Small factories move welding and test fixtures between hand-work stations all day, and people push them there on trolleys. They need a small automatic guided vehicle that follows magnetic tape on the floor in both directions and carries fixtures on two levels. An operator loads it by hand, sends it off and goes back to work; it stops at the next station. It runs indoors on dry, smooth floors, among people on foot.

The maker sells through dealers, whose fitters carry only hand tools. Wheels, sensors and battery must come out without dismantling the structure that holds the load.

The maker is a sheet-metal shop. Its tumbler breaks the edges of pieces up to 300 mm long; longer ones are done singly. Its press brake can't form return lips deeper than 6 mm.

| Need | Target or limit |
|---|---|
| Volume | 200 a year |
| Payload | 50 kg in all, on either level |
| Stability | no overturning in a safety stop, load centre up to 50 mm from the middle lengthwise and 80 mm above its surface |
| Upper load surface | 500 to 650 mm above the floor |
| Overall size | at most 520 wide, 500 long, 700 mm high |
| Mass, unloaded | at most 35 kg, for two people to lift |
| Speed on the level | at least 0.5 m/s |
| Ramps | climb and hold 8%, loaded |
| Floor ledges | 2 mm, from rest, loaded |
| Safety stop, loaded | within 0.5 m, on level and ramp |
| Supply | 24 V, 140 W |
| Running time | 8 h on a charge |
| Floor marks | tape 25 or 50 mm wide; 125 kHz station cards |
| Safety standard | ISO 3691-4 |

**Design reasoning**

## What slope and load ask

The pieces add up to about 29.7 kg, so the loaded vehicle weighs 79.7 kg, or 782 N. An 8% ramp pulls with 782 × 0.08 = 62.6 N. Rolling drag at 2% adds 15.6 N, so climbing takes 78 N. The load stands high: with 50 kg on top, the common centre of mass is about 480 mm up. Braking therefore has an upper limit as well as a lower one.

## Choosing a layout that runs both ways

| Question | Taken | Weighed | Why it loses |
|---|---|---|---|
| Where to drive | two wheels at mid-length, steered by their speed difference | the same wheels 70 mm from one end | At 520 × 500 mm, turning on the spot sweeps a radius of 502 mm instead of 361 |
| How to hold the wheels | sprung arms | fixed axles | At the foot or crest of an 8% ramp the wheel must move 150 × 190/340 × 0.08 = 6.7 mm against the casters |
| Which way the arms pivot | pin lengthwise | pin crosswise, 100 mm arm | With the pin 39 mm up, a 72 N pull shifts 72 × 39/100 = 28 N on or off the wheel, depending on direction |
| What carries the upper level | open rack of square tube | folded cabinet sides | They block hand loading from two sides |

Four 50 mm casters near the corners carry the payload. The base is a welded sheet box, 450 × 440 mm. The rack bolts on top, so the box stays open for assembly.

## Grip that must not lift the empty vehicle

Each arm has two springs of 5 N/mm, compressed from 55 to 39 mm: 160 N together. They act 111 mm from the pin and the wheel 158 mm, which gives 112 N at the tyre. The unit's own weight brings it to about 127 N. The two wheels then take 254 N of the empty vehicle's 291 N, leaving 37 N on the casters. Stiffer springs would lift it off them; as it is, it rocks onto one pair when it crosses a ramp's crest empty. Shims trim the load by 7 N per millimetre.

The arms swing ±2.9°, or ±8 mm at the wheel. Collars and sleeves on the spring posts stop them.

Grip is 152 N at a friction of 0.6 and 76 N at 0.3. The first covers the climb; the second holds the ramp but doesn't climb it, which needs 0.31. Springs fitted at 40 mm would give 144 N at 0.6, just short of the 145 N that a 2 mm ledge would then take.

## Motor, gearhead and shaft

A 60 W motor gives 0.19 N m at 3,000 rpm. Through 30:1 at 80% that is 4.5 N m at 100 rpm. On a 125 mm wheel this means 72 N each and 0.65 m/s.

- Climbing needs 78/2 × 0.0625 = 2.4 N m per wheel.
- The casters trail by 20 mm, so the leading pair bears 528 × 190/340 = 295 N. A 2 mm ledge under its wheels of 25 mm radius needs 295 × 9.8/23 = 126 N. With drag that is 141 N, or 4.4 N m per wheel, which is nearly the full rating. With the load's centre 50 mm ahead it is 172 N.
- A 5 mm sill would need 295 × 15/20 = 221 N and stalls the vehicle.

At full upward travel the wheel carries 167 N, 28 mm outside the front shaft bearing. With bearings 13 mm apart, the front one sees 167 × 41/13 = 527 N, and a sideways skid at 0.6 friction adds 100 × 62.5/13 = 480 N. A bottomed wheel, bearing 391 N, gives 391 × 41/13 = 1,230 N. A 6002's static rating is nearly 3 kN.

## Stopping a tall load

Spring-applied brakes of 0.08 N m on the motors give 2 × 0.08 × 30/0.0625 = 77 N at the tyres, against 63 N on the ramp. Gearhead losses raise this to about 96 N.

That 96 N, acting 480 mm below the centre of mass, tips with 46 N m. On a base 400 mm long, the casters would resist with only (782 − 254) × 0.13 = 69 N m. A load 50 mm ahead of the middle takes 25 N m of that, so the trailing casters would just lift. I estimate that the vehicle would nod and drop back, and that it would overturn from about 80 mm. Stronger brakes would make this worse. The base is therefore 440 mm long, or 494 mm over the bumpers, which puts the casters 20 mm further out: 528 × 0.15 − 25 = 54 N m stands against the 46. Rolling drag adds 15.6 × 0.48 = 7 N m to the 46, which leaves only about 1 N m in hand. Running rear first with the load toward the rear, the battery takes another 2.7 × 9.81 × 0.086 = 2.3 N m, and the trailing casters come off the floor.

From 0.65 m/s on the level it stands within about 0.3 m. Down 8%, at the bare 77 N, that could exceed 1 m, so ramps are taken at 0.3 m/s. A missed card must leave it slow, so the controller keeps to 0.3 m/s everywhere until a station card releases full speed. Each card does so for a measured stretch that ends before any ramp, whichever way the vehicle passes the card.

## Seeing, touching and being stopped

- An infrared sensor at each end slows the vehicle at 1.5 m and stops it at 0.7 m. Ultrasonic probes cover the width.
- A soft bumper at each end holds a contact strip. It can't absorb a full-speed impact, so near obstacles the vehicle creeps at 0.04 m/s.
- Two relays in series cut the drives, one on each stop channel. Loss of power sets the brakes.
- Emergency stops sit under the upper rail, at the rear and on the right. Their heads stand 14 mm proud, and the rear one lies 11 mm behind the bumper's nose.

Guide sensors hang 25 mm above the floor on aluminium brackets. The card reader sits in an acetal frame, with the steel floor plate 25 mm away.

## Decks

The tray's floor rests on the rack's outer rails and two bearers, and spans up to 119 mm between them. With 490 N on 200 × 200 mm, a strip sees 0.01225 × 119²/8 = 21.7 N mm per mm, or 89 MPa in 1.21 mm sheet. One bearer taking the whole load sees 37,800/445 = 85 MPa at the vent hole in its underside. The lower deck is 1.52 mm sheet on three ribs.

## Pieces, and what each process asks

| Pieces | Material | Process | Demand on the shape |
|---|---|---|---|
| Floor plate, caster seats | S235, 2.66 mm | laser; seats folded; weld | flat joints |
| Wall panels, lower deck | DC01, 1.52 mm | laser, fold, weld | mitred flanges, open corners |
| Tray and sides, ribs, stop covers | DC01, 1.21 mm | laser, fold | tray lips of 6 mm, the press brake's limit |
| Posts, rails | S235, 20.64 mm tube and channel | saw, drill, mill one post's window, weld | square ends |
| Swing arms, pivot brackets | S235, 3.42 and 2.66 mm | laser, fold, ream | bores reamed in line after folding |
| Pivot pins | C45 | turn, harden, grind | one diameter, two clip grooves |
| Spring posts and caps | 11SMnPb30 | turn | round, from bar |
| Wheel hubs; tyres | 6061-T6; TPU | turn, drill, broach; mould on the hub | grooves that key the tyre |
| Bumper carriers; rubbers; caps | 6063-T6; EPDM; EPDM | extrude; extrude; press | constant section; draft on caps |
| Sensor brackets, electronics plate | 5052-H32, 2.28 mm | laser; brackets folded | non-magnetic |
| Reader frame | acetal | laser, tap | flat |
| Windows, diffusers | acrylic | mill | stepped face |

Gearmotors, casters, drivers, sensors, switches, relays and battery are bought. The tumbler breaks the edges of pieces up to 300 mm long; longer ones, from the 308 mm electronics plate up, are done singly.

## Wires, assembly and service

Leads from the upper controls run inside rails and posts. Motor leads run free below the electronics plate, so the arms can swing. Most rear leads follow the side walls, leaving the battery a clear way up.

The base is welded and coated, then takes casters, end fittings, drive units, electronics and battery. The rack bolts on with its tray and controls, and the lower deck slides in last.

For service, hand tools are enough, and the rack and tray stay on. The deck comes out after two screws and the battery after two more. A wheel slides off its shaft into the 27 mm beside it and drops through the floor. Each sensor bracket drops out after two screws, once its leads are freed and unplugged under the deck.

## Check against the brief

| Target | Verdict |
|---|---|
| 200 a year | suits sheet, tube and small tools |
| 50 kg on either level | tray met for a fixture base of 200 × 200 mm: 89 MPa, where DC01 yields from 140; smaller feet aren't shown, so tray and lower deck are to be load-tested |
| No overturning | not shown; with the load 50 mm ahead, 54 N m holds the casters down against 53, drag included, but rear first only 52 does. How far it then nods must be worked out before release, and tested; if it doesn't drop back, about 1.2 kg of ballast by the front panel must balance the battery, which the drive units keep from sitting nearer the middle |
| Upper surface | met, 563 mm |
| Size | met, 464 × 494 × 622 mm; 478 mm wide once the left has a stop |
| 35 kg | met at about 29.7 kg, though over my 25 kg budget |
| 0.5 m/s | met, 0.65 on the level where a card releases it |
| 8% ramp | holds at 0.3 friction; climbs from 0.31; to be tested |
| 2 mm ledge | missed with the load 50 mm ahead: 172 N against 152 N of grip at 0.6 friction; with a centred load 141 N, to be tested |
| Stop in 0.5 m | about 0.3 m, with ramps at 0.3 m/s; to be tested |
| 24 V, 140 W | met at 24 V, missed on a full pack. Both motors at full rating would take (6.2 + 0.95) × 24 = 172 W, so each driver limits its draw from the battery to 2.4 A: (2 × 2.4 + 0.95) × 24 = 138 W. A full pack gives 29.4 V, which makes it 169 W, so that limit must fall to 1.9 A: (2 × 1.9 + 0.95) × 29.4 = 140 W. Speed gives way under heavy load, not motor current, since the ledge takes full torque. I estimate 45 W on the level and 75 W on ramps. What the rated sensors add must come off the drivers' limit |
| 8 h | 24 × 20 × 0.9 = 432 Wh; at 45 W, 9.6 h; the rated sensors may add at most 432/8 − 45 = 9 W; to be tested |
| Tape and cards | sensors bought to suit; reading to be tested |
| ISO 3691-4 | missed, and the rest to be assessed; weak points are obstacle sensors without a stated safety rating, and no emergency stop at the front or left. Sensors rated for protecting people must replace these, at a higher price; they are larger, so their room and their view through the end panels must still be checked. Both those sides need a stop. Its socket on the controller has to be worked out, and its lead's way down a post, which on the left a start button's lead already uses |

Grip doesn't grow with payload, so the ledge stays open even on smooth floors. Larger casters would climb the ledge with the load ahead, but must stand further in to swivel, which costs stability. Do you need that case?

The model that follows doesn't have the rated sensors, the two further stops and the drivers' lower limit yet. It can't be released before they are in, the nod is worked out and tested, and the ledge is settled with you.

design.py (build123d, millimetres) builds the pieces and their assembly, and ends with product, the parts list, where each made piece names the folder of its shop programs. Its other words: bodies: what moves as one, the first standing still; joins: how the copies of a body hold; joints: a tree, each at 0 in the pose drawn; stops: copies that meet at the end of a range; couples: gears, screws, belts and cables; rolls: how it runs on the floor; springs: their two ends; cables: drawn only; order: each copy with the way it comes from, and how far; show: about six seconds of the product at work; along: threaded on before the wire is fixed; carries: the load of its use; yearly: how many are made in a year; spec: the ratings, loads, sizes and flows of such a product; drives: what moves each axis; tools: tool points with their payload; unit: two parts of one bought reducer or screw. Part 1 of 3:

FILE: design.py
"""Magnetic-tape fixture carrier AGV: a welded base on two sprung drive wheels and four casters, under a rack with two decks.

x runs across the vehicle, whose left is +x; the front is -y, and the floor is z = 0.
"""

from math import cos, radians, sin, tan

from build123d import *


# ---------------------------------------------------------------- sizes

# Sheet in stock gauges: thickness and inside bend radius
T_TRAY, R_TRAY = 1.21, 1.2
T_PANEL, R_PANEL = 1.52, 1.5
T_STRAP, R_STRAP = 1.9, 2
T_PLATE, R_PLATE = 2.66, 3
T_ARM, R_ARM = 3.42, 3.5
T_ALU, R_ALU = 2.28, 2.5
SEAM = 0.2  # between folded edges that meet

# Holes and threads
CLEAR = {3: 3.4, 4: 4.5, 5: 5.5, 6: 6.6}
WIDE = {3: 3.7, 4: 5.5, 5: 6.6, 6: 8}  # where a weldment's tolerance adds to the pattern's
PITCH = {3: 0.5, 4: 0.7, 5: 0.8, 6: 1}
WASHER = {4: (9, 4.3, 0.8), 5: (10, 5.3, 1), 6: (12, 6.4, 1.6)}  # ISO 7089: outside, bore, thickness
CLINCH = {3: (4.2, 6.3, 1.5), 4: (5.4, 7.9, 2), 5: (6.4, 8.7, 2)}  # hole, body diameter, body height

# Body
WIDTH, LENGTH = 450, 440
CLEARANCE = 15  # wheels and underside
DECK_Z, TRAY_Z = 170, 562
FLOOR_Z = CLEARANCE + T_PLATE
INNER_X, INNER_Y = WIDTH / 2 - T_PANEL, LENGTH / 2 - T_PANEL
SIDE_FLANGE, END_FLANGE = 28, 37
RISER_INSET, RISER_D = 12, 12  # cable hole under each post, which passes a lead's plug

# End panels
LAMP_X, LAMP_Z, LAMP_W, LAMP_H = 131, 139, 86, 17
PROBE_XS = (-201, -62, 62, 201)
PROBE_THREAD, PROBE_HOLE, PROBE_HEAD = 16, 16.3, 19
WINDOW_W, WINDOW_H, WINDOW_TOP = 36, 95, 155
SLOT_W, SLOT_H, SLOT_Z = 23, 22, 33
LOW_BUTTON_X, CONTROL_Z = 201, 92.5
BUTTON_THREAD, BUTTON_HOLE = 22, 22.3  # IEC 60947-5-1 panel hole
BUTTON_HEAD, BUTTON_H, BUTTON_STROKE = 32, 16, 2
SERVICE_X = 150  # main switch, charging socket and buzzer on the rear panel
PANE_PLAY, PANE_LAP, PANE_SHEET, PANE_HOLE = 0.3, 4, 4, 5  # flanges behind the panel
PANE_T = PANE_SHEET - T_PANEL

# Rack
TUBE = 20.64  # 13/16 inch, the stock size nearest to 20
TUBE_WALL, TUBE_R, GUTTER_WALL = 1, 1.5, 1.5  # the lower rails are channels, open upward
POST_WINDOW_W, POST_WINDOW_H, POST_WINDOW_Z, POST_WINDOW_R = 17, 28, 196, 2  # in the rear left post, its lower end within the side rail
POST_X, POST_Y, POST_H = (WIDTH - TUBE) / 2, (LENGTH - TUBE) / 2, TRAY_Z - DECK_Z
POST_Z = DECK_Z + POST_H / 2
END_RAIL, SIDE_RAIL = WIDTH - 2 * TUBE, LENGTH - 2 * TUBE
LOWER_RAIL_Z, UPPER_RAIL_Z = DECK_Z + TUBE / 2, TRAY_Z - TUBE / 2
RAIL_BOLT_Y, BEARER_Y, ACCESS_D, VENT_D = 140, 70, 13, 3
RIVET_NUT = {4: (6, 7, 10), 6: (9, 10, 14)}  # hole, head, length
PLATE_W, PLATE_H, PLATE_R_LOW, PLATE_R_TOP = 83, 95, 22, 4
PLATE_X, HIGH_BUTTON_Z = (WIDTH - PLATE_W) / 2, 493.5
PLATE_SCREW_X = POST_X - PLATE_X
STOP_Z, REAR_STOP_X, SIDE_STOP_Y = 521, -140, 28  # emergency stops under the rear and right rails
STOP_H, STOP_SETBACK = 20, 6  # a head stands 14 proud of its rail, and the rear one 11 behind the bumper's nose
STOP_PLATE_W, STOP_PLATE_DROP, STOP_PLATE_R, STOP_SCREW_X = 70, 18, 8, 28
STOP_COVER_W, STOP_COVER_D, STOP_COVER_PLAY = 40, 33, 1
UNDER_RAIL = TRAY_Z - TUBE - STOP_Z  # from a stop's axis
STOP_RAIL_WAYS = ((1, 0, 0), (0, -1, 0))  # from the rear right post

# Decks
TRAY_H, TRAY_RIM, TRAY_FOLD = 60, 13, R_TRAY + T_TRAY
TRAY_LIP = 6
DECK_PLAY = 1
DECK_W, DECK_L = END_RAIL - 2 * DECK_PLAY, SIDE_RAIL - 2 * DECK_PLAY
DECK_SCREW_X, DECK_SCREW_INSET, FINGER_AT, FINGER_D = 120, 30, (150, -150), 22
RIB_XS, RIB_W, RIB_H, RIB_L = (100, 0, -100), 40, 8, LENGTH - 2 * (END_FLANGE + 2)  # under the lower deck

# Bumpers
BUMPER_Z, BUMPER_L, BUMPER_H, BUMPER_OUT = 27, 430, 18, 25
CARRIER_D, CARRIER_BACK, CARRIER_WALL, CARRIER_MOUTH = 7, 2.5, 1.3, 11.4  # inside
CARRIER_SCREW_XS, BUMPER_SINK_D, CARRIER_LEAD_D = (-180, -60, 60, 180), 6.8, 9.5  # for ISO 10642 M3 and the strip's plug
LEAD_BUSH_BORE, LEAD_BUSH_L, LEAD_BUSH_TIGHT = 5, 4, 0.2  # split, so that it goes round the lead once the plug is through
RUBBER_WALL, RUBBER_WEB, RUBBER_NOSE_R, SLIDE_PLAY = 1.5, 2, 7, 0.2  # inside
RUBBER_NECK = CARRIER_MOUTH - 2 * SLIDE_PLAY
RUBBER_SLIT = RUBBER_NECK - 2 * RUBBER_WALL
STRIP_T, STRIP_W, STRIP_L = 3, 6, BUMPER_L - 6
STRIP_BACK = BUMPER_OUT - RUBBER_WALL - SLIDE_PLAY - STRIP_T
CAP_W, CAP_OUT, CAP_H, CAP_R = 8, 27, 19, 4
CAP_GAP, CAP_WALL, CAP_PEG_D, CAP_PEG_L, CAP_PEG_OUT, DRAFT = 0.3, 2, 3, 6, 5.5, 1

# Casters
CASTER_X, CASTER_Y, CASTER_H = 170, 170, 70  # as near the ends as their swivel allows
CASTER_D, CASTER_W, CASTER_TRAIL = 50, 20, 20
CASTER_PLATE, CASTER_PLATE_T, CASTER_HOLES = 50, 2.5, 38
WELL = 50  # from a caster's axis to the legs of its seat

# Drive wheels and gearmotors
TRACK, WHEEL_D, WHEEL_W, TREAD, TREAD_R = 360, 125, 32, 7, 3
AXLE_Z, HUB_D, WHEEL_X = WHEEL_D / 2, WHEEL_D - 2 * TREAD, (TRACK - WHEEL_W) / 2
HUB_WEB, HUB_RECESS_D, HUB_FILLET, HUB_HOLE_D, HUB_HOLE_R, HUB_HOLES = 18, 99, 2, 24, 31, 6
RIM_GROOVE_W, RIM_GROOVE_DEPTH, RIM_GROOVE_ZS = 3, 0.8, (8, 24)  # the tyre's keys
SHAFT_D, SHAFT_PLAY, KEY_W, KEY_L, KEYWAY_TO = 12, 0.02, 4, 14, 7.8  # H7 bore with a DIN 6885 key
WHEEL_WELL_X, WHEEL_WELL_L = 160, 132  # open to the side wall: a wheel slides off its shaft and drops out
MOTOR_SQUARE, GEARHEAD_L, MOTOR_L, SPIGOT_D, GEARHEAD_PCD = 60, 50, 62, 40, 70  # 60 mm frame
GEAR_RATIO, MOTOR_RPM = 30, 3000
BRAKE_D, BRAKE_L = 34, 30
MOTOR_GLAND, BRAKE_GLAND, GLAND_H = 19, 20, 2  # above and beside the axis; behind the motor
LEAD_IN = 0.5

# Springing. Each arm swings about a lengthwise pin, so that neither driving nor braking loads or lifts its wheel.
# Two springs of 5 N/mm press a wheel down with 127 N, which is set on a scale by the shims over them; empty, 37 N stay on the casters.
# The tyres then pass the drives' 144 N at a friction of 0.6, and hold the loaded vehicle on 8% at 0.3.
ARM_X, ARM_Z, ARM_HALF, ARM_WAIST = 157, 25, 33, 41
ARM_FORK, ARM_LUG, LUG_R = 70, 14, 12
PIVOT_X, PIVOT_Z, SWING = 22, 39, 2.9  # 8 mm up and down at the wheel; foot and crest of an 8% ramp take 6.7
PIN_D, PIN_PLAY, PIN_END = 10, 0.04, 3
CLIP_GROOVE_D, CLIP_GROOVE_W, CLIP_T = 8, 1.1, 1  # DIN 6799
BUSH_D, BUSH_TIGHT, BUSH_FLANGE_D, BUSH_FLANGE_T = 12, 0.04, 18, 1
BRACKET_W, BRACKET_L, BRACKET_R = 78, 32, 10
BRACKET_SCREW_Y, BRACKET_DOWEL_Y, DOWEL_D = 17, 28, 4
DOWEL_TIGHT, DOWEL_PLAY = 0.03, 0.2  # in the bracket, in the floor plate
CLIP_Y = BRACKET_W / 2 + 0.4
PIN_HALF = CLIP_Y + CLIP_T + PIN_END
SPRING_X, SPRING_Y, TAB_W, TAB_HOLE = 133, 52, 26, 13
SPRING_D, SPRING_WIRE, SPRING_COILS, SPRING_FITTED, SPRING_FREE = 24, 2.5, 8, 39, 55
SHIM_D, SHIM_BORE, SHIM_T = 25, 18, 2  # DIN 988; each millimetre gives 7 N at the wheel
SPRING_ROOM = SPRING_FITTED + SHIM_T
COLLAR_D, STEM_D, SLEEVE_D, SLEEVE_BORE, SPRING_CAP_D, SPRING_CAP_T = 17, 10, 17, 10.2, 25, 4
STOP_GAP = round((SPRING_X - PIVOT_X + COLLAR_D / 2 - LEAD_IN) * tan(radians(SWING)), 1)
SPRING_Z, STEM_THREAD_L, STEM_DRILL_L = ARM_Z + T_ARM, 15, 18
COLLAR_H, STEM_H = ARM_Z - STOP_GAP - FLOOR_Z, STOP_GAP + T_ARM + SPRING_ROOM

# Sensors. No floor plate lies under or round a guide sensor, and none within 25 of the reader.
SENSOR_BACK = 53  # from an end face to the sensors' backs
GUIDE_SIZE, GUIDE_Z, GUIDE_SCREW_X, GUIDE_ADJUST, GUIDE_LEAD_X = (170, 35, 30), 40, 60, 5, 30
GUIDE_BAY_W, GUIDE_BAY_Y, FLOOR_END = 200, 125, 162
EYE_SIZE, EYE_Z, EYE_SCREW_PITCH, EYE_LEAD_Z = (34, 44, 76), 110, 24, 141
SENSOR_BAR_W, SENSOR_BAR_TOP, SENSOR_MAST_W, SENSOR_MAST_TOP = 230, 57, 40, 132
EAR_W, EAR_L, EAR_SCREW_INSET = 16, 20, 65
EAR_SCREW_X = (SENSOR_BAR_W - EAR_W) / 2
READER_SIZE, READER_Y, READER_SCREW_X, READER_MARGIN, READER_PLAY = (70, 50, 18), -100, 42, 25, 0.5
READER_FRAME, READER_FRAME_SCREW_X = (160, 66, 8), 71

# Battery
BATTERY_SIZE, BATTERY_Y, BATTERY_PLAY = (180, 80, 110), 86, 1
BATTERY_PLUG_X, BATTERY_PLUG_Y, BATTERY_PLUG_H = 62, 57, 16
BATTERY_TRAY_L, BATTERY_TRAY_H, BATTERY_SCREW_X, BATTERY_SCREW_PITCH = 226, 14, 104, 27
BATTERY_CUTOUT, BATTERY_CUTOUT_R, BATTERY_CUTOUT_X = (78, 58), 5, 43
STRAP_W, PAD_X, PAD_L, PAD_T, PAD_FITTED = 30, 72, 28, 6, 4
BATTERY_Z = FLOOR_Z + T_PANEL
BATTERY_TOP = BATTERY_Z + BATTERY_SIZE[2]

# Electronics
SHELF_W, SHELF_FRONT, SHELF_REAR, SHELF_Z = 308, -136, 92, 108
SHELF_BAY_W, SHELF_BAY_Y = 228, 42  # round the battery
SHELF_TOP = SHELF_Z + T_ALU
PILLAR_D, PILLAR_THREAD_L, PILLAR_DRILL_L = 12.7, 12, 15
PILLAR_SPOTS = [(s * x, y) for x, y in ((106, -112), (134, 82)) for s in (-1, 1)]
DRIVER_SIZE, DRIVER_X, DRIVER_Y, DRIVER_SCREW_Y, FOOT_T = (60, 92, 28), 74, -8, 41, 3
DRIVER_PLUG_OUT, DRIVER_PLUG_Y, DRIVER_PLUG_Z, DRIVER_SIGNAL_Y, DRIVER_POWER_ZS = 8, 30, 20, -26, (9, 17)
BLOCK_SIZE, BLOCK_SCREW_Y, BLOCK_ENTRY_YS = (20, 34, 24), 22, (-12, -4, 4, 12)
UNIT_X = 134  # relays, fuses and resistor stand in two rows
RELAY_SPOTS = [(-UNIT_X, y) for y in (14, -18, -50)]  # first channel, second channel, precharge
RELAY_SIZE, RELAY_SCREW_X, BLADE_H = (28, 28, 21), 22, 5
RELAY_BLADE_XS = (9, 0, -9)  # coil, and both ends of the contact
FUSE_SPOTS = {"main": (-UNIT_X, 52), "charge": (UNIT_X, 52), "control": (UNIT_X, 6), "sense": (UNIT_X, -40)}
FUSE_SIZE, FUSE_SCREW_X, FUSE_BLADE_Y = (14, 38, 20), 12, 12
RESISTOR_AT, RESISTOR_SIZE, RESISTOR_LUG_T, RESISTOR_TAG_Y = (-UNIT_X, -100), (14, 27, 14), 2, 23
RESISTOR_HOLES = [(9.9, -9.15), (-9.9, 9.15)]  # 25 W aluminium housing
GROMMET_D, GROMMET_WALL = 20, 1  # the bores pass the leads' plugs
MOTOR_GROMMET_X, READER_GROMMET_AT = 18, (UNIT_X, -115)
BOARD_T, BOARD_HOLE, BOARD_R = 1.6, 3.2, 3
CONTROLLER_SIZE, CONTROLLER_Y, STANDOFF_H = (196, 76), -94, 10
CONTROLLER_HOLES = [(x, y) for x in (-93, 93) for y in (-33, 33)] + [(0, -22), (0, 22)]
CONTROLLER_Z = SHELF_Z + STANDOFF_H
LAMP_BOARD_SIZE, LAMP_STUD_X, STUD_L, SPACER_H = (112, 26), 51, 20, 10
JST = {  # pitch, width beyond the pins, depth, height, mated height
    "PH": (2, 3.9, 4.5, 6, 8), "XH": (2.5, 5, 5.75, 7, 9.8), "VH": (3.96, 5.8, 9.7, 11, 16.5),
}
VH_ROW, VH_PIN_HOLE, VH_PEG_AT, VH_PEG_HOLE = 0.3, 1.7, (1.5, -3.4), 1.45  # pins off the body's middle; peg from pin 1
# Each kind of lead has a plug of its own, so that none fits a socket with another voltage or pin-out.
CONTACT, RESET, SENSOR, LAMP, COMMAND, SERVICE, COILS = (("XH", ways) for ways in range(2, 9))
REAR_LOOP, SIDE_LOOP, BRAKE, SUPPLY = ("PH", 4), ("PH", 5), ("VH", 2), ("VH", 3)
SOCKETS = {  # on the controller: plug, x, y, turn
    "supply": (SUPPLY, 34, 31, 0), "left brake": (BRAKE, 11, 31, 0), "right brake": (BRAKE, -11, 31, 0),
    "left driver": (COMMAND, 72, 32, 0), "right driver": (COMMAND, -72, 32, 0),
    "relays": (COILS, -92, 14, 90), "rear stop": (REAR_LOOP, -92, -5, 90), "side stop": (SIDE_LOOP, -92, -20, 90),
    "rear button": (CONTACT, 92, 20, 90), "reset button": (RESET, 92, -4, 90), "front button": (CONTACT, 92, -22, 90),
    "rear left lamp": (LAMP, 70, 22, 0), "rear bumper": (CONTACT, 70, 12, 0), "rear eye": (SENSOR, 70, 2, 0), "service": (SERVICE, 70, -8, 0),
    "reader": (SENSOR, 70, -18, 0), "rear right lamp": (LAMP, -70, 22, 0), "rear guide": (SENSOR, -70, 6, 0),
    "front left lamp": (LAMP, 60, -32, 0), "front guide": (SENSOR, 30, -32, 0), "front eye": (SENSOR, 0, -32, 0),
    "front bumper": (CONTACT, -30, -32, 0), "front right lamp": (LAMP, -60, -32, 0),
}
LAMP_SOCKETS = {"bus": (LAMP, 0, 7.5), "probe 1": (SENSOR, -36, 7.5), "probe 2": (SENSOR, 36, 7.5)}  # plug, x, y
PRECHARGE_LANE, POWER_LANE, CROSS_LANE, SIGNAL_LANE, PILOT_LANE = 143.4, 147, 152, 157, 160.5  # heights at which the harness crosses the base
WALL_LANES = {"rear guide": 150.5, "side stop": 154.5, "rear stop": 158.7, "rear button": 151, "service": 154.5, "rear bumper": 158}  # and runs along its sides
BATTERY_LANE = BATTERY_TOP + BATTERY_PLUG_H + 11  # the pack's leads bend above its plugs and pass under the deck's ribs
CLAMP_YS, CLAMP_Z, CLAMP_WINDOW, CLAMP_WALL = (70, -35), 149.5, (23, 5), 1.5
WALL_RUN_X, WALL_RUN_YS = INNER_X - CLAMP_WALL - CLAMP_WINDOW[1] / 2, (90, -55)

SIDES = (1, -1)
ON_BASE = (Align.CENTER, Align.CENTER, Align.MIN)
BELOW = (Align.CENTER, Align.CENTER, Align.MAX)

# Screw patterns that two pieces share
CORNERS = [(sx, sy) for sy in (-1, 1) for sx in SIDES]
CASTER_SCREWS = [(sx * CASTER_HOLES / 2, sy * CASTER_HOLES / 2) for sx, sy in CORNERS]
GEARHEAD_SCREWS = [(sx * GEARHEAD_PCD / 2 * cos(radians(45)), sy * GEARHEAD_PCD / 2 * sin(radians(45))) for sx, sy in CORNERS]
RACK_BOLTS = [(sx * POST_X, sy * RAIL_BOLT_Y) for sx, sy in CORNERS]
DECK_SCREWS = [(s * DECK_SCREW_X, DECK_SCREW_INSET - LENGTH / 2) for s in SIDES]
LAMP_STUDS = [(side * LAMP_X + s * LAMP_STUD_X, LAMP_Z) for side in SIDES for s in SIDES]
EAR_SCREWS = [(sx * EAR_SCREW_X, sy * (LENGTH / 2 - EAR_SCREW_INSET)) for sx, sy in CORNERS]
READER_SCREWS = [(s * READER_SCREW_X, READER_Y) for s in SIDES]
READER_FRAME_SCREWS = [(s * READER_FRAME_SCREW_X, READER_Y) for s in SIDES]
STRAP_SCREWS = [(s * BATTERY_SCREW_X, BATTERY_Y) for s in SIDES]
BATTERY_TRAY_SCREWS = [(sx * BATTERY_SCREW_X, BATTERY_Y + sy * BATTERY_SCREW_PITCH) for sx, sy in CORNERS]
FLOOR_NUTS = STRAP_SCREWS + BATTERY_TRAY_SCREWS
BRACKET_SCREWS = [(side * PIVOT_X, s * BRACKET_SCREW_Y) for side in SIDES for s in SIDES]
BRACKET_DOWELS = [(side * PIVOT_X, s * BRACKET_DOWEL_Y) for side in SIDES for s in SIDES]
SPRING_SPOTS = [(side * SPRING_X, s * SPRING_Y) for side in SIDES for s in SIDES]
SHELF_SCREWS = [
    *[(sx * DRIVER_X, DRIVER_Y + sy * DRIVER_SCREW_Y) for sx, sy in CORNERS],
    *[(0, DRIVER_Y + s * BLOCK_SCREW_Y) for s in SIDES],
    *[(x + s * FUSE_SCREW_X, y) for x, y in FUSE_SPOTS.values() for s in SIDES],
    *[(x + RELAY_SCREW_X, y) for x, y in RELAY_SPOTS],
]
RESISTOR_SCREWS = [(RESISTOR_AT[0] + x, RESISTOR_AT[1] + y) for x, y in RESISTOR_HOLES]
SHELF_GROMMETS = [(sx * MOTOR_GROMMET_X, DRIVER_Y + sy * DRIVER_PLUG_Y) for sx, sy in CORNERS] + [READER_GROMMET_AT]
STANDOFF_SPOTS = [(x, CONTROLLER_Y + y) for x, y in CONTROLLER_HOLES]


# ---------------------------------------------------------------- shared sketches


def bent(path, thickness, radius):
    """Section of a sheet that is bent at right angles: one face follows the path, and the metal lies to its left."""
    points = [Vector(p) for p in path]
    lefts = [Vector(0, 0, 1).cross(b - a).normalized() for a, b in zip(points, points[1:])]
    shifts = [lefts[0], *(a + b for a, b in zip(lefts, lefts[1:])), lefts[-1]]
    others = [p + shift * thickness for p, shift in zip(points, shifts)]
    turns_left = [a.cross(b).Z > 0 for a, b in zip(lefts, lefts[1:])]
    with BuildSketch() as section:
        with BuildLine():
            FilletPolyline(*points, radius=[radius + thickness if left else radius for left in turns_left])
            FilletPolyline(*others, radius=[radius if left else radius + thickness for left in turns_left])
            Line(points[0], others[0])
            Line(points[-1], others[-1])
        make_face()
    return section.sketch


def channel(width, height, thickness, radius):
    """Section of a U that stands on its back."""
    return bent([(-width / 2, height), (-width / 2, 0), (width / 2, 0), (width / 2, height)], thickness, radius)


def half_section(*points):
    """Half of a round piece's section, from (radius, height) points, ready to revolve about z."""
    with BuildSketch(Plane.XZ) as section:
        Polygon(*points, align=None)
    return section.sketch


def window_outline(grow):
    """The sensor window, square above and round below, about its middle."""
    with BuildSketch() as outline:
        SlotOverall(WINDOW_H + 2 * grow, WINDOW_W + 2 * grow, rotation=90)
        Rectangle(WINDOW_W + 2 * grow, WINDOW_H / 2 + grow, align=(Align.CENTER, Align.MIN))
    return outline.sketch


# ---------------------------------------------------------------- base weldment


def make_floor_plate():
    with BuildPart() as plate:
        with BuildSketch():
            Rectangle(2 * INNER_X, 2 * (CASTER_Y - WELL))
            Rectangle(2 * (CASTER_X - WELL), 2 * FLOOR_END)
            with PolarLocations(WHEEL_WELL_X, 2):
                RectangleRounded(WIDTH / 2, WHEEL_WELL_L, 8, align=(Align.MIN, Align.CENTER), mode=Mode.SUBTRACT)
            with PolarLocations(GUIDE_BAY_Y, 2, 90):
                RectangleRounded(LENGTH / 2, GUIDE_BAY_W, 5, align=(Align.MIN, Align.CENTER), mode=Mode.SUBTRACT)
            with Locations((0, READER_Y)):
                RectangleRounded(READER_SIZE[0] + 2 * READER_MARGIN, READER_SIZE[1] + 2 * READER_MARGIN, 8, mode=Mode.SUBTRACT)
        extrude(amount=T_PLATE)
        for spots, d in (
            (FLOOR_NUTS + EAR_SCREWS, CLINCH[4][0]), (PILLAR_SPOTS + READER_FRAME_SCREWS, CLEAR[4]), (BRACKET_SCREWS, CLEAR[5]),
            (SPRING_SPOTS, CLEAR[6]), (BRACKET_DOWELS, DOWEL_D + DOWEL_PLAY),
        ):
            with Locations(*spots):
                Hole(d / 2)
    return plate.part


def wall(length, span, flange):
    """A wall of the base, `length` long on a side that is `span` long, with its mitred top flange. Its outer face is y = 0."""
    fold = R_PANEL + T_PANEL
    half = span / 2 - fold - SEAM
    with BuildPart() as panel:
        with Locations((0, T_PANEL / 2, CLEARANCE)):
            Box(length, T_PANEL, DECK_Z - CLEARANCE - fold, align=ON_BASE)
        extrude(Plane.YZ * bent([(flange, DECK_Z), (0, DECK_Z), (0, DECK_Z - 2 * fold)], T_PANEL, R_PANEL), amount=half, both=True)
        with BuildSketch(Plane.XY.offset(DECK_Z)):
            Polygon((half, fold), (half, flange), (half - flange + fold, flange), align=None)
            with Locations((span / 2 - RISER_INSET, RISER_INSET)):
                Circle(RISER_D / 2)
            mirror(about=Plane.YZ)
        extrude(amount=-T_PANEL, mode=Mode.SUBTRACT)
    return panel.part


def make_side_panel():
    with BuildPart() as panel:
        add(wall(2 * INNER_Y, LENGTH, SIDE_FLANGE))
        with Locations(*[(s * RAIL_BOLT_Y, TUBE / 2, DECK_Z) for s in SIDES]):
            Hole(WIDE[6] / 2, 2 * T_PANEL)
    return panel.part


def make_front_panel():
    with BuildPart() as panel:
        add(end_wall())
        with Locations(*[(s * DECK_SCREW_X, DECK_SCREW_INSET, DECK_Z) for s in SIDES]):
            Hole(CLINCH[4][0] / 2, 2 * T_PANEL)
        with Locations(Plane.XZ), Locations((LOW_BUTTON_X, CONTROL_Z)):
            Hole(BUTTON_HOLE / 2)
    return panel.part


def make_rear_panel():
    with BuildPart() as panel:
        add(end_wall())
        with Locations(Plane.XZ):
            with Locations((SERVICE_X, CONTROL_Z), (-LOW_BUTTON_X, CONTROL_Z)):
                Hole(BUTTON_HOLE / 2)
            with Locations((-SERVICE_X, CONTROL_Z)):
                Hole(PROBE_HOLE / 2)
    return panel.part


def end_wall():
    """What both end panels share: window, light slots, probe holes, and the bumper's slot and fixings."""
    with BuildPart() as panel:
        add(wall(WIDTH, WIDTH, END_FLANGE))
        with BuildSketch(Plane.XZ):
            with Locations((0, WINDOW_TOP - WINDOW_H / 2)):
                add(window_outline(0))
            with Locations(*[(s * LAMP_X, LAMP_Z) for s in SIDES]):
                SlotOverall(LAMP_W, LAMP_H)
            with Locations(*[(x, LAMP_Z) for x in PROBE_XS]):
                Circle(PROBE_HOLE / 2)
            with Locations((0, SLOT_Z)):
                Rectangle(SLOT_W, SLOT_H)
            with Locations(*[(x, BUMPER_Z) for x in CARRIER_SCREW_XS]):
                Circle(CLINCH[3][0] / 2)
        extrude(amount=-T_PANEL, mode=Mode.SUBTRACT)
    return panel.part


def make_caster_seat():
    """A top that reaches both walls, on two legs. The caster's axis is z, and the face that it bears on is z = 0."""
    to_side, to_end, leg, flat = INNER_X - CASTER_X, INNER_Y - CASTER_Y, CASTER_H - FLOOR_Z, WELL - R_PLATE
    with BuildPart() as seat:
        extrude(Plane.XZ.offset(-to_end) * bent([(-WELL, -leg), (-WELL, 0), (to_side, 0)], T_PLATE, R_PLATE), amount=to_end + flat)
        extrude(Plane.YZ.offset(-flat) * bent([(-WELL, -leg), (-WELL, 0), (to_end, 0)], T_PLATE, R_PLATE), amount=to_side + flat)
        with Locations(*CASTER_SCREWS):
            Hole(CLINCH[5][0] / 2)
        with Locations((POST_X - CASTER_X, RAIL_BOLT_Y - CASTER_Y)):
            Hole(ACCESS_D / 2)  # for the rack bolt and its driver
    return seat.part


def make_mirrored_seat():
    with BuildPart() as seat:
        add(mirror(make_caster_seat(), about=Plane.YZ, mode=Mode.PRIVATE))
    return seat.part


# ---------------------------------------------------------------- rack and decks


def tube(length):
    """Square tube along z, about its middle."""
    with BuildPart() as bar:
        with BuildSketch():
            RectangleRounded(TUBE, TUBE, TUBE_R)
            RectangleRounded(TUBE - 2 * TUBE_WALL, TUBE - 2 * TUBE_WALL, TUBE_R - TUBE_WALL, mode=Mode.SUBTRACT)
        extrude(amount=length / 2, both=True)
    return bar.part


def gutter(length):
    """Channel of the tube's size along z, about its middle; its back is the -y face."""
    with BuildPart() as bar:
        with BuildSketch():
            Rectangle(TUBE, TUBE)
            with Locations((0, GUTTER_WALL)):
                Rectangle(TUBE - 2 * GUTTER_WALL, TUBE, mode=Mode.SUBTRACT)
        extrude(amount=length / 2, both=True)
    return bar.part


def tube_face(way, z):
    """The place on a tube's face from which a hole is drilled."""
    return Plane(Vector(way) * TUBE / 2 + Vector(0, 0, z), z_dir=way)


def make_post():
    with BuildPart() as post:
        add(tube(POST_H))
    return post.part


def button_post(way):
    """Drilled from `way` for the plate's rivet nut, and inward for the button's lead."""
    with BuildPart() as post:
        add(tube(POST_H))
        with Locations(tube_face(way, UPPER_RAIL_Z - POST_Z)):
            CounterSinkHole(RIVET_NUT[4][0] / 2, RIVET_NUT[4][1] / 2, TUBE / 2, 90)
        with Locations(tube_face((-1, 0, 0), HIGH_BUTTON_Z - POST_Z)):
            Hole(RISER_D / 2, TUBE / 2)
    return post.part


def make_button_post():
    return button_post((0, -1, 0))


def make_window_post():
    """The rear button's post. Its lead is guided into the base through the window at its foot."""
    with BuildPart() as post:
        add(button_post((0, 1, 0)))
        with BuildSketch(Plane.XZ):
            with Locations((0, POST_WINDOW_Z - POST_Z)):
                RectangleRounded(POST_WINDOW_W, POST_WINDOW_H, POST_WINDOW_R)
        extrude(amount=TUBE, mode=Mode.SUBTRACT)
    return post.part


def make_stop_post():
    """Drilled toward both upper rails, inside which the emergency stops' leads come."""
    with BuildPart() as post:
        add(tube(POST_H))
        with Locations(*[tube_face(way, UPPER_RAIL_Z - POST_Z) for way in STOP_RAIL_WAYS]):
            Hole(RISER_D / 2, TUBE / 2)
    return post.part


def make_cross_rail():
    with BuildPart() as rail:
        add(tube(END_RAIL))
        with Locations(tube_face((1, 0, 0), 0)):
            Hole(VENT_D / 2, TUBE / 2)  # vent for welding
    return rail.part


def make_button_rail():
    with BuildPart() as rail:
        add(tube(END_RAIL))
        with Locations(tube_face((0, -1, 0), PLATE_X - PLATE_SCREW_X)):
            CounterSinkHole(RIVET_NUT[4][0] / 2, RIVET_NUT[4][1] / 2, TUBE / 2, 90)
    return rail.part


def make_rear_stop_rail():
    """The rear button's rail, drilled inward for the emergency stop's lead."""
    with BuildPart() as rail:
        add(make_button_rail())
        with Locations(tube_face((0, 1, 0), REAR_STOP_X)):
            Hole(RISER_D / 2, TUBE / 2)
    return rail.part


def make_lower_end_rail():
    with BuildPart() as rail:
        add(gutter(END_RAIL))
    return rail.part


def make_lower_side_rail():
    """Two rivet nuts in its back take the rack bolts."""
    with BuildPart() as rail:
        add(gutter(SIDE_RAIL))
        with Locations(*[tube_face((0, -1, 0), s * RAIL_BOLT_Y) for s in SIDES]):
            CounterSinkHole(RIVET_NUT[6][0] / 2, RIVET_NUT[6][1] / 2, TUBE / 2, 90)
    return rail.part


def make_upper_side_rail():
    """The tray's screws bear inside its +x wall; they and their key pass the wall opposite."""
    with BuildPart() as rail:
        add(tube(SIDE_RAIL))
        for way, d in (((1, 0, 0), WIDE[5]), ((-1, 0, 0), ACCESS_D)):
            with Locations(*[tube_face(way, s * RAIL_BOLT_Y) for s in SIDES]):
                Hole(d / 2, TUBE / 2)
    return rail.part


def make_side_stop_rail():
    """The upper rail on the right, drilled inward for the emergency stop's lead."""
    with BuildPart() as rail:
        add(make_upper_side_rail())
        with Locations(tube_face((0, -1, 0), -SIDE_STOP_Y)):
            Hole(RISER_D / 2, TUBE / 2)
    return rail.part


def make_button_plate():
    """The button's axis is z."""
    with BuildPart() as plate:
        with BuildSketch() as outline:
            with Locations((0, TRAY_Z - HIGH_BUTTON_Z)):
                Rectangle(PLATE_W, PLATE_H, align=(Align.CENTER, Align.MAX))
            fillet(outline.vertices().group_by(Axis.Y)[0], PLATE_R_LOW)
            fillet(outline.vertices().group_by(Axis.Y)[-1], PLATE_R_TOP)
        extrude(amount=T_PLATE)
        Hole(BUTTON_HOLE / 2)
        with Locations(*[(s * PLATE_SCREW_X, UPPER_RAIL_Z - HIGH_BUTTON_Z) for s in SIDES]):
            Hole(WIDE[4] / 2)
    return plate.part


def make_stop_plate():
    """Welded by its top edge under a rail. The stop's axis is z."""
    with BuildPart() as plate:
        with BuildSketch() as outline:
            with Locations((0, -STOP_PLATE_DROP)):
                Rectangle(STOP_PLATE_W, STOP_PLATE_DROP + UNDER_RAIL, align=(Align.CENTER, Align.MIN))
            fillet(outline.vertices().group_by(Axis.Y)[0], STOP_PLATE_R)
        extrude(amount=T_PLATE)
        Hole(BUTTON_HOLE / 2)
        with GridLocations(2 * STOP_SCREW_X, 0, 2, 1):
            Hole(CLEAR[3] / 2)
    return plate.part


def make_stop_cover():
    """It shuts in a stop's body and its lead, up to the tray. Its back is z = 0, its ears lie on the stop plate, and its sides are notched round the rail."""
    half, tip, ears, fold = STOP_COVER_W / 2, STOP_PLATE_W / 2, STOP_COVER_D - T_TRAY, TRAY_FOLD
    bottom, top = -STOP_PLATE_DROP, UNDER_RAIL + TUBE - STOP_COVER_PLAY
    rail_face = STOP_COVER_D + T_PLATE + STOP_SETBACK - TUBE
    with BuildPart() as cover:
        hat = bent([(-tip, ears), (-half, ears), (-half, 0), (half, 0), (half, ears), (tip, ears)], T_TRAY, R_TRAY)
        extrude(Plane.XZ.offset(-top) * hat, amount=top - bottom - fold)
        with Locations((0, UNDER_RAIL - 2 * STOP_COVER_PLAY, rail_face - STOP_COVER_PLAY)):
            Box(STOP_PLATE_W, TUBE + STOP_COVER_PLAY, STOP_COVER_D, align=(Align.CENTER, Align.MIN, Align.MIN), mode=Mode.SUBTRACT)
        tips = cover.edges().filter_by(Axis.Z).group_by(Axis.X)
        fillet(tips[0] + tips[-1], STOP_PLATE_R - fold)
        floor = bent([(bottom, STOP_COVER_D - SEAM), (bottom, 0), (bottom + 2 * fold, 0)], T_TRAY, R_TRAY)
        extrude(Plane.YZ * floor, amount=half - fold, both=True)
        with GridLocations(2 * STOP_SCREW_X, 0, 2, 1):
            Hole(CLINCH[3][0] / 2)
    return cover.part


def tray_rim(span):
    """The mitred rim and lip of one wall, whose outer face is y = 0."""
    outer, inner, land = span / 2 - TRAY_FOLD - SEAM, span / 2 - TRAY_RIM - SEAM, TRAY_RIM - TRAY_FOLD
    with BuildPart() as rim:
        section = bent([(TRAY_RIM, TRAY_H - TRAY_LIP), (TRAY_RIM, TRAY_H), (0, TRAY_H), (0, TRAY_H - TRAY_LIP)], T_TRAY, R_TRAY)
        extrude(Plane.YZ * section, amount=outer, both=True)
        with BuildSketch(Plane.XY.offset(TRAY_H)):
            Polygon((outer, TRAY_FOLD), (outer, TRAY_RIM), (inner, TRAY_RIM), (inner, land), (inner + TRAY_FOLD, land), align=None)
            mirror(about=Plane.YZ)
        extrude(amount=-TRAY_LIP, mode=Mode.SUBTRACT)
    return rim.part


def make_tray():
    """The floor with its front and rear walls; the sides are welded on."""
    with BuildPart() as tray:
        extrude(Plane.YZ * channel(LENGTH, TRAY_H - TRAY_FOLD, T_TRAY, R_TRAY), amount=WIDTH / 2 - T_TRAY, both=True)
        with PolarLocations(0, 2), Locations((0, -LENGTH / 2)):
            add(tray_rim(WIDTH))
        with Locations(*RACK_BOLTS):
            Hole(CLINCH[5][0] / 2, 2 * T_TRAY)
    return tray.part


def make_tray_side():
    """Its outer face is y = 0."""
    with BuildPart() as side:
        with BuildSketch(Plane.XZ) as outline:
            Rectangle(LENGTH, TRAY_H - TRAY_FOLD, align=(Align.CENTER, Align.MIN))  # open reliefs at the rim's corners
            fillet(outline.vertices().group_by(Axis.Y)[0], TRAY_FOLD)
        extrude(amount=-T_TRAY)
        add(tray_rim(LENGTH))
    return side.part


def make_lower_deck():
    """A floor with four walls folded up; the end walls cover the side walls' edges."""
    fold = R_PANEL + T_PANEL
    with BuildPart() as deck:
        extrude(Plane.XZ * channel(DECK_W, TUBE, T_PANEL, R_PANEL), amount=DECK_L / 2 - fold, both=True)
        extrude(Plane.YZ * channel(DECK_L, TUBE, T_PANEL, R_PANEL), amount=DECK_W / 2 - fold, both=True)
        with BuildSketch(Plane.XY.offset(fold)):
            with GridLocations(0, DECK_L - T_PANEL, 1, 2):
                Rectangle(DECK_W, T_PANEL)
            with GridLocations(DECK_W - T_PANEL, 0, 2, 1):
                Rectangle(T_PANEL, DECK_L - 2 * (T_PANEL + SEAM))
        extrude(amount=TUBE - fold)
        with Locations(*DECK_SCREWS):
            Hole(WIDE[4] / 2)
        with Locations(FINGER_AT):
            Hole(FINGER_D / 2)  # to lift it by
    return deck.part


def make_deck_rib():
    with BuildPart() as rib:
        extrude(Plane.XZ * channel(RIB_W, RIB_H, T_TRAY, R_TRAY), amount=RIB_L / 2, both=True)
    return rib.part


# ---------------------------------------------------------------- panes and bumpers


def make_window():
    """The flange lies below z = 0; the face above it fills the panel's opening."""
    with BuildPart() as pane:
        with BuildSketch():
            RectangleRounded(WINDOW_W + 2 * PANE_LAP, WINDOW_H + 2 * PANE_LAP, PANE_LAP)
        extrude(amount=-PANE_T)
        extrude(window_outline(-PANE_PLAY), amount=T_PANEL)
    return pane.part


def make_diffuser():
    with BuildPart() as pane:
        with BuildSketch():
            RectangleRounded(*LAMP_BOARD_SIZE, PANE_LAP)
        extrude(amount=-PANE_T)
        with BuildSketch():
            SlotOverall(LAMP_W - 2 * PANE_PLAY, LAMP_H - 2 * PANE_PLAY)
        extrude(amount=T_PANEL)
        with GridLocations(2 * LAMP_STUD_X, 0, 2, 1):
            Hole(PANE_HOLE / 2)
    return pane.part


def carrier_section():
    """x runs out from the panel."""
    left = (Align.MIN, Align.CENTER)
    with BuildSketch() as section:
        Rectangle(CARRIER_D, BUMPER_H, align=left)
        with Locations((CARRIER_BACK, 0)):
            Rectangle(CARRIER_D - CARRIER_BACK - CARRIER_WALL, BUMPER_H - 2 * CARRIER_WALL, align=left, mode=Mode.SUBTRACT)
            Rectangle(CARRIER_D, CARRIER_MOUTH, align=left, mode=Mode.SUBTRACT)
        fillet(section.vertices(), 0.4)
    return section.sketch


def make_bumper_carrier():
    with BuildPart() as carrier:
        extrude(carrier_section(), amount=BUMPER_L / 2, both=True)
        with Locations(Plane.YZ.offset(CARRIER_BACK)):
            with Locations(*[(0, z) for z in CARRIER_SCREW_XS]):
                CounterSinkHole(CLEAR[3] / 2, BUMPER_SINK_D / 2, 2 * CARRIER_BACK, 90)
            Hole(CARRIER_LEAD_D / 2)
    return carrier.part


def rubber_section():
    """A hollow nose on two feet that slide in the carrier. A web holds the contact strip just behind the nose, where it
    switches within 1.5 mm; the empty chamber behind the web then gives 9.6 mm more."""
    left = (Align.MIN, Align.CENTER)
    heel, toe, back = CARRIER_BACK + SLIDE_PLAY, CARRIER_D - CARRIER_WALL - SLIDE_PLAY, CARRIER_D + SLIDE_PLAY
    with BuildSketch() as section:
        with Locations((back, 0)):
            Rectangle(BUMPER_OUT - back, BUMPER_H, align=left)
        fillet(section.vertices().group_by(Axis.X)[-1], RUBBER_NOSE_R)
        offset(amount=-RUBBER_WALL, mode=Mode.SUBTRACT)
        with Locations((heel, 0)):
            Rectangle(toe - heel, BUMPER_H - 2 * (CARRIER_WALL + SLIDE_PLAY), align=left)
            Rectangle(back - heel, RUBBER_NECK, align=left)
        Rectangle(back + 2 * RUBBER_WALL, RUBBER_SLIT, align=left, mode=Mode.SUBTRACT)
        with Locations((STRIP_BACK - RUBBER_WEB, 0)):
            Rectangle(RUBBER_WEB, BUMPER_H - RUBBER_WALL, align=left)
    return section.sketch


def make_bumper_rubber():
    with BuildPart() as rubber:
        extrude(rubber_section(), amount=BUMPER_L / 2, both=True)
    return rubber.part


def cap_outline(inset):
    with BuildSketch() as outline:
        with Locations(((CAP_OUT + CAP_GAP) / 2, 0)):
            Rectangle(CAP_OUT - CAP_GAP - 2 * inset, CAP_H - 2 * inset)
        fillet(outline.vertices().group_by(Axis.X)[-1], CAP_R - inset)
        fillet(outline.vertices().group_by(Axis.X)[0], 1.5)
    return outline.sketch


def make_bumper_cap():
    """A soft cup above z = 0, which gives way with the rubber. The strip's lead turns back in it, and its two pegs reach down between the rubber's feet."""
    depth = CAP_W - CAP_WALL
    with BuildPart() as cap:
        extrude(cap_outline(0), amount=CAP_W, taper=DRAFT)
        fillet(cap.edges().group_by(Axis.Z)[-1], 1)
        extrude(cap_outline(CAP_WALL), amount=depth, taper=DRAFT, mode=Mode.SUBTRACT)
        with Locations(*[(CAP_PEG_OUT, s * (RUBBER_SLIT - CAP_PEG_D) / 2, depth) for s in SIDES]):
            Cone(CAP_PEG_D / 2 - (depth + CAP_PEG_L) * tan(radians(DRAFT)), CAP_PEG_D / 2, depth + CAP_PEG_L, align=BELOW)
        chamfer(cap.edges().group_by(Axis.Z)[0], LEAD_IN)
        fillet(cap.edges().filter_by_position(Axis.Z, depth - 0.01, depth + 0.01), CAP_WALL / 4)
    return cap.part


# ---------------------------------------------------------------- drive


def make_swing_arm():
    """It lies under the gearmotor, with its underside on z = 0: two lugs over x = 0, two spring tabs, and the gearhead's face folded up."""
    fold, reach, axle, pivot = R_ARM + T_ARM, ARM_X - PIVOT_X, AXLE_Z - ARM_Z, PIVOT_Z - ARM_Z
    tab, tab_tip, neck = SPRING_X - PIVOT_X, SPRING_Y + TAB_W / 2, ARM_FORK / 2 - fold
    with BuildPart() as arm:
        with BuildSketch() as plan:
            Polygon(
                (-ARM_LUG, 0), (reach - fold, 0), (reach - fold, ARM_HALF), (tab + TAB_W / 2, tab_tip), (tab - TAB_W / 2, tab_tip),
                (tab - TAB_W / 2 - 4, ARM_WAIST), (ARM_LUG + T_ARM, neck), (-ARM_LUG, neck), align=None,
            )
            fillet(plan.vertices().filter_by_position(Axis.Y, ARM_WAIST - 1, tab_tip + 1), 6)
            mirror(about=Plane.XZ)
        extrude(amount=T_ARM)
        extrude(Plane.YZ * channel(ARM_FORK, pivot + LUG_R, T_ARM, R_ARM), amount=ARM_LUG, both=True)
        fillet(arm.edges().filter_by(Axis.Y).group_by(Axis.Z)[-1], LUG_R)
        extrude(Plane.XZ * bent([(reach - 2 * fold, 0), (reach, 0), (reach, axle + ARM_HALF)], T_ARM, R_ARM), amount=ARM_HALF, both=True)
        fillet(arm.edges().filter_by(Axis.X).group_by(Axis.Z)[-1], 6)
        with Locations(Plane.YZ.offset(reach)), Locations((0, axle)):
            Hole((SPIGOT_D + 0.3) / 2, 2 * T_ARM)
            with Locations(*GEARHEAD_SCREWS):
                Hole(CLEAR[5] / 2, 2 * T_ARM)
        with Locations(Plane.XZ), Locations((0, pivot)):
            Hole(BUSH_D / 2)
        with Locations(*[(tab, s * SPRING_Y) for s in SIDES]):
            Hole(TAB_HOLE / 2)
    return arm.part

def make_pivot_bracket():
    """The pin runs along y."""
    pin = PIVOT_Z - FLOOR_Z
    with BuildPart() as bracket:
        extrude(Plane.YZ * channel(BRACKET_W, pin + BRACKET_R, T_PLATE, R_PLATE), amount=BRACKET_L / 2, both=True)
        fillet(bracket.edges().filter_by(Axis.Y).group_by(Axis.Z)[-1], BRACKET_R)
        with Locations(Plane.XZ), Locations((0, pin)):
            Hole(PIN_D / 2)
        with GridLocations(0, 2 * BRACKET_SCREW_Y, 1, 2):
            Hole(CLINCH[5][0] / 2)
        with GridLocations(0, 2 * BRACKET_DOWEL_Y, 1, 2):
            Hole((DOWEL_D - DOWEL_TIGHT) / 2)
    return bracket.part


def make_pivot_pin():
    with BuildPart() as pin:
        Cylinder((PIN_D - PIN_PLAY) / 2, 2 * PIN_HALF)
        chamfer(pin.edges().filter_by(GeomType.CIRCLE), LEAD_IN)
        with BuildSketch(Plane.XZ):
            with Locations(*[(CLIP_GROOVE_D / 2, s * (CLIP_Y + CLIP_T / 2)) for s in SIDES]):
                Rectangle(PIN_D, CLIP_GROOVE_W, align=(Align.MIN, Align.CENTER))
        revolve(axis=Axis.Z, mode=Mode.SUBTRACT)
    return pin.part


def make_spring_post():
    """Its collar stops the arm's drop. Tapped M6 at both ends."""
    with BuildPart() as post:
        Cylinder(COLLAR_D / 2, COLLAR_H, align=ON_BASE)
        Cylinder(STEM_D / 2, COLLAR_H + STEM_H, align=ON_BASE)
        _, collar, tip = post.edges().filter_by(GeomType.CIRCLE).group_by(Axis.Z)
        chamfer([collar.sort_by(SortBy.RADIUS)[-1], *tip], LEAD_IN)
        with Locations(Plane.XY.offset(COLLAR_H + STEM_H), Plane.YX):
            Hole(6 / 2, STEM_THREAD_L)
            Hole((6 - PITCH[6]) / 2, STEM_DRILL_L)
    return post.part


def make_spring_cap():
    """The spring's shims bear on z = 0; the sleeve below slides over the post, guides the spring and stops the arm's rise."""
    with BuildPart() as cap:
        Cylinder(SPRING_CAP_D / 2, SPRING_CAP_T, align=ON_BASE)
        Cylinder(SLEEVE_D / 2, SPRING_ROOM - STOP_GAP, align=BELOW)
        levels = cap.edges().filter_by(GeomType.CIRCLE).group_by(Axis.Z)
        chamfer(levels[0] + levels[-1], LEAD_IN)
        Cylinder(SLEEVE_BORE / 2, SPRING_ROOM, align=BELOW, mode=Mode.SUBTRACT)
        Hole(CLEAR[6] / 2)
    return cap.part


def make_spring():
    return ring(SPRING_D, SPRING_D - 2 * SPRING_WIRE, SPRING_FITTED)


def rim_grooves():
    with BuildSketch(Plane.XZ) as grooves:
        with Locations(*[(HUB_D / 2, z) for z in RIM_GROOVE_ZS]):
            Rectangle(RIM_GROOVE_DEPTH, RIM_GROOVE_W, align=(Align.MAX, Align.CENTER))
    return grooves.sketch


def make_wheel_hub():
    """The face toward the gearhead is z = 0."""
    with BuildPart() as hub:
        Cylinder(HUB_D / 2, WHEEL_W, align=ON_BASE)
        with Locations((0, 0, HUB_WEB)):
            Cylinder(HUB_RECESS_D / 2, WHEEL_W - HUB_WEB, align=ON_BASE, mode=Mode.SUBTRACT)
        fillet(hub.edges().filter_by(GeomType.CIRCLE).group_by(Axis.Z)[1], HUB_FILLET)
        Hole(SHAFT_D / 2)
        levels = hub.edges().filter_by(GeomType.CIRCLE).group_by(Axis.Z)
        chamfer([e for e in levels[0] + levels[-1] if e.radius < HUB_D / 2 - 1], LEAD_IN)
        revolve(rim_grooves(), Axis.Z, mode=Mode.SUBTRACT)
        with PolarLocations(HUB_HOLE_R, HUB_HOLES, 180 / HUB_HOLES):
            Hole(HUB_HOLE_D / 2)
        Box(KEYWAY_TO, KEY_W, HUB_WEB, align=(Align.MIN, Align.CENTER, Align.MIN), mode=Mode.SUBTRACT)
    return hub.part


def make_tyre():
    """Crowned by its draft to both sides."""
    with BuildPart() as tyre:
        with BuildSketch(Plane.XZ) as section:
            shoulder = WHEEL_D / 2 - WHEEL_W / 2 * tan(radians(DRAFT))
            Polygon((HUB_D / 2, 0), (shoulder, 0), (WHEEL_D / 2, WHEEL_W / 2), (shoulder, WHEEL_W), (HUB_D / 2, WHEEL_W), align=None)
            fillet(section.vertices().group_by(Axis.X)[1], TREAD_R)
        revolve(axis=Axis.Z)
        revolve(rim_grooves(), Axis.Z)
    return tyre.part


# ---------------------------------------------------------------- brackets and boards


def make_sensor_bracket():
    """The sensors stand against y = 0. Its ears point inward and lie under the floor plate, z = 0, so that it drops out with both sensors."""
    with BuildPart() as bracket:
        with BuildSketch(Plane.XZ) as web:
            with Locations((0, R_ALU)):
                Rectangle(SENSOR_BAR_W, SENSOR_BAR_TOP - CLEARANCE - R_ALU, align=(Align.CENTER, Align.MIN))
                Rectangle(SENSOR_MAST_W, SENSOR_MAST_TOP - CLEARANCE - R_ALU, align=(Align.CENTER, Align.MIN))
            fillet(web.vertices().filter_by_position(Axis.Y, R_ALU + 1, SENSOR_MAST_TOP), 5)
            with Locations(*[(s * GUIDE_SCREW_X, GUIDE_Z - CLEARANCE) for s in SIDES]):
                SlotCenterToCenter(2 * GUIDE_ADJUST, CLEAR[4], rotation=90, mode=Mode.SUBTRACT)
            with Locations(*[(0, EYE_Z - CLEARANCE + s * EYE_SCREW_PITCH / 2) for s in SIDES]):
                Circle(CLEAR[4] / 2, mode=Mode.SUBTRACT)
        extrude(amount=-T_ALU)
        ear = bent([(0, 2 * R_ALU), (0, -T_ALU), (EAR_L, -T_ALU)], T_ALU, R_ALU)
        for s in SIDES:
            extrude(Plane.YZ.offset(s * EAR_SCREW_X) * ear, amount=EAR_W / 2, both=True)
        fillet(bracket.edges().filter_by(Axis.Z).group_by(Axis.Y)[-1], 3)
        with Locations(*[(s * EAR_SCREW_X, EAR_SCREW_INSET - SENSOR_BACK) for s in SIDES]):
            Hole(CLEAR[4] / 2)
    return bracket.part


def make_reader_frame():
    """It bridges the floor plate's bay and keeps steel away from the reader's coil. Tapped M4."""
    with BuildPart() as frame:
        with BuildSketch():
            RectangleRounded(*READER_FRAME[:2], 8)
            RectangleRounded(READER_SIZE[0] + 2 * READER_PLAY, READER_SIZE[1] + 2 * READER_PLAY, 2, mode=Mode.SUBTRACT)
        extrude(amount=READER_FRAME[2])
        with Locations(*[(s * x, 0) for x in (READER_SCREW_X, READER_FRAME_SCREW_X) for s in SIDES]):
            Hole(4 / 2)
    return frame.part


def make_battery_tray():
    """Two cut-outs lighten its floor; the pack stands on the rim and the web between them."""
    with BuildPart() as tray:
        width = BATTERY_SIZE[1] + 2 * (R_PANEL + T_PANEL)
        extrude(Plane.YZ * channel(width, BATTERY_TRAY_H, T_PANEL, R_PANEL), amount=BATTERY_TRAY_L / 2, both=True)
        fillet(tray.edges().filter_by(Axis.Y).group_by(Axis.Z)[-1], 5)
        with BuildSketch():
            with GridLocations(2 * BATTERY_CUTOUT_X, 0, 2, 1):
                RectangleRounded(*BATTERY_CUTOUT, BATTERY_CUTOUT_R)
        extrude(amount=T_PANEL, mode=Mode.SUBTRACT)
        with GridLocations(2 * BATTERY_SCREW_X, BATTERY_SCREW_PITCH, 2, 3):
            Hole(CLEAR[4] / 2)
    return tray.part


def make_battery_strap():
    leg, top, tip = BATTERY_SIZE[0] / 2 + BATTERY_PLAY, BATTERY_SIZE[2] + PAD_FITTED, BATTERY_TRAY_L / 2
    with BuildPart() as strap:
        section = bent([(-tip, 0), (-leg, 0), (-leg, top), (leg, top), (leg, 0), (tip, 0)], T_STRAP, R_STRAP)
        extrude(Plane.XZ * section, amount=STRAP_W / 2, both=True)
        tips = strap.edges().filter_by(Axis.Z).group_by(Axis.X)
        fillet(tips[0] + tips[-1], 3)
        with GridLocations(2 * BATTERY_SCREW_X, 0, 2, 1):
            Hole(CLEAR[4] / 2)
    return strap.part


def make_battery_pad():
    """At its free thickness; the strap squeezes it by a third."""
    with BuildPart() as pad:
        with BuildSketch():
            RectangleRounded(PAD_L, STRAP_W - 2, 3)
        extrude(amount=PAD_T)
    return pad.part


def make_electronics_plate():
    with BuildPart() as plate:
        with BuildSketch() as outline:
            with Locations((0, (SHELF_FRONT + SHELF_REAR) / 2)):
                Rectangle(SHELF_W, SHELF_REAR - SHELF_FRONT)
            with Locations((0, SHELF_BAY_Y)):
                Rectangle(SHELF_BAY_W, SHELF_REAR, align=(Align.CENTER, Align.MIN), mode=Mode.SUBTRACT)
            fillet(outline.vertices(), 8)
        extrude(amount=T_ALU)
        for spots, d in ((PILLAR_SPOTS, CLEAR[4]), (SHELF_SCREWS, CLINCH[4][0]), (STANDOFF_SPOTS + RESISTOR_SCREWS, CLINCH[3][0]), (SHELF_GROMMETS, GROMMET_D)):
            with Locations(*spots):
                Hole(d / 2)
    return plate.part


def make_pillar():
    """Tapped M4 at both ends."""
    half = (SHELF_Z - FLOOR_Z) / 2
    with BuildPart() as pillar:
        Cylinder(PILLAR_D / 2, 2 * half)
        chamfer(pillar.edges().filter_by(GeomType.CIRCLE), LEAD_IN)
        with Locations(*[Plane((0, 0, s * half), z_dir=(0, 0, s)) for s in SIDES]):
            Hole(4 / 2, PILLAR_THREAD_L)
            Hole((4 - PITCH[4]) / 2, PILLAR_DRILL_L)
    return pillar.part


def circuit_board(size, holes, d):
    with BuildPart() as board:
        with BuildSketch():
            RectangleRounded(*size, BOARD_R)
        extrude(amount=BOARD_T)
        with Locations(*holes):
            Hole(d / 2)
    return board.part


def make_controller_board():
    """With the holes for the pins and the locating peg of each JST VH header."""
    pitch = JST["VH"][0]
    with BuildPart() as board:
        add(circuit_board(CONTROLLER_SIZE, CONTROLLER_HOLES, BOARD_HOLE))
        for (family, ways), x, y, turn in SOCKETS.values():
            if family == "VH":
                with Locations(Location((x, y, 0), turn) * Pos(0, -VH_ROW)):
                    with GridLocations(pitch, 0, ways, 1):
                        Hole(VH_PIN_HOLE / 2)
                    with Locations(((ways - 1) * pitch / 2 + VH_PEG_AT[0], VH_PEG_AT[1])):
                        Hole(VH_PEG_HOLE / 2)
    return board.part


def make_lamp_board():
    """The LEDs are on top, toward the diffuser; the sockets are underneath."""
    return circuit_board(LAMP_BOARD_SIZE, [(s * LAMP_STUD_X, 0) for s in SIDES], WIDE[3])


# ---------------------------------------------------------------- bought: gearmotor and casters

SHOULDER_Z = WHEEL_X - ARM_X + T_ARM  # from the gearhead's face to the wheel
SHAFT_END = SHOULDER_Z + HUB_WEB - 0.5
MOTOR_END = -GEARHEAD_L - MOTOR_L
OUTPUT_BEARING_ZS, MOTOR_BEARING_ZS = (-6, -19), (-GEARHEAD_L - 8, MOTOR_END + 2)


def make_gearhead():
    """Its mounting face is z = 0."""
    with BuildPart() as case:
        Cylinder(MOTOR_SQUARE / 2 - 1, GEARHEAD_L, align=BELOW)
        with BuildSketch(Plane.XY, Plane.XY.offset(10 - GEARHEAD_L)):
            RectangleRounded(MOTOR_SQUARE, MOTOR_SQUARE, 4)
        extrude(amount=-10)
        Cylinder(SPIGOT_D / 2, 4, align=ON_BASE)
        chamfer(case.edges().group_by(Axis.Z)[-1], LEAD_IN)
        revolve(half_section((0, -GEARHEAD_L), (24, -GEARHEAD_L), (24, -20), (16, -20), (16, 3), (8, 3), (8, 4), (0, 4)), Axis.Z, mode=Mode.SUBTRACT)
        with Locations(*GEARHEAD_SCREWS):
            Hole(5 / 2, 10)
    return case.part


def make_output_shaft():
    """The last planet carrier with its keyed shaft."""
    seat = (SHAFT_D - SHAFT_PLAY) / 2
    with BuildPart() as shaft:
        revolve(half_section((5.5, -46), (22, -46), (22, -22), (7.5, -22), (7.5, SHOULDER_Z), (seat, SHOULDER_Z), (seat, SHAFT_END), (0, SHAFT_END), (0, -36), (5.5, -36)), Axis.Z)
        chamfer(shaft.edges().group_by(Axis.Z)[-1], LEAD_IN)
        with Locations((0, 0, SHAFT_END)):
            Hole(5 / 2, 13)
        with BuildSketch(Plane.YZ.offset(SHAFT_D / 2 - 2.5)):
            with Locations((0, SHOULDER_Z + HUB_WEB / 2)):
                SlotOverall(KEY_L, KEY_W, rotation=90)
        extrude(amount=KEY_W, mode=Mode.SUBTRACT)
    return shaft.part


def make_key():
    with BuildPart() as key:
        with BuildSketch(Plane.YZ):
            SlotOverall(KEY_L, KEY_W, rotation=90)
        extrude(amount=KEY_W)
    return key.part
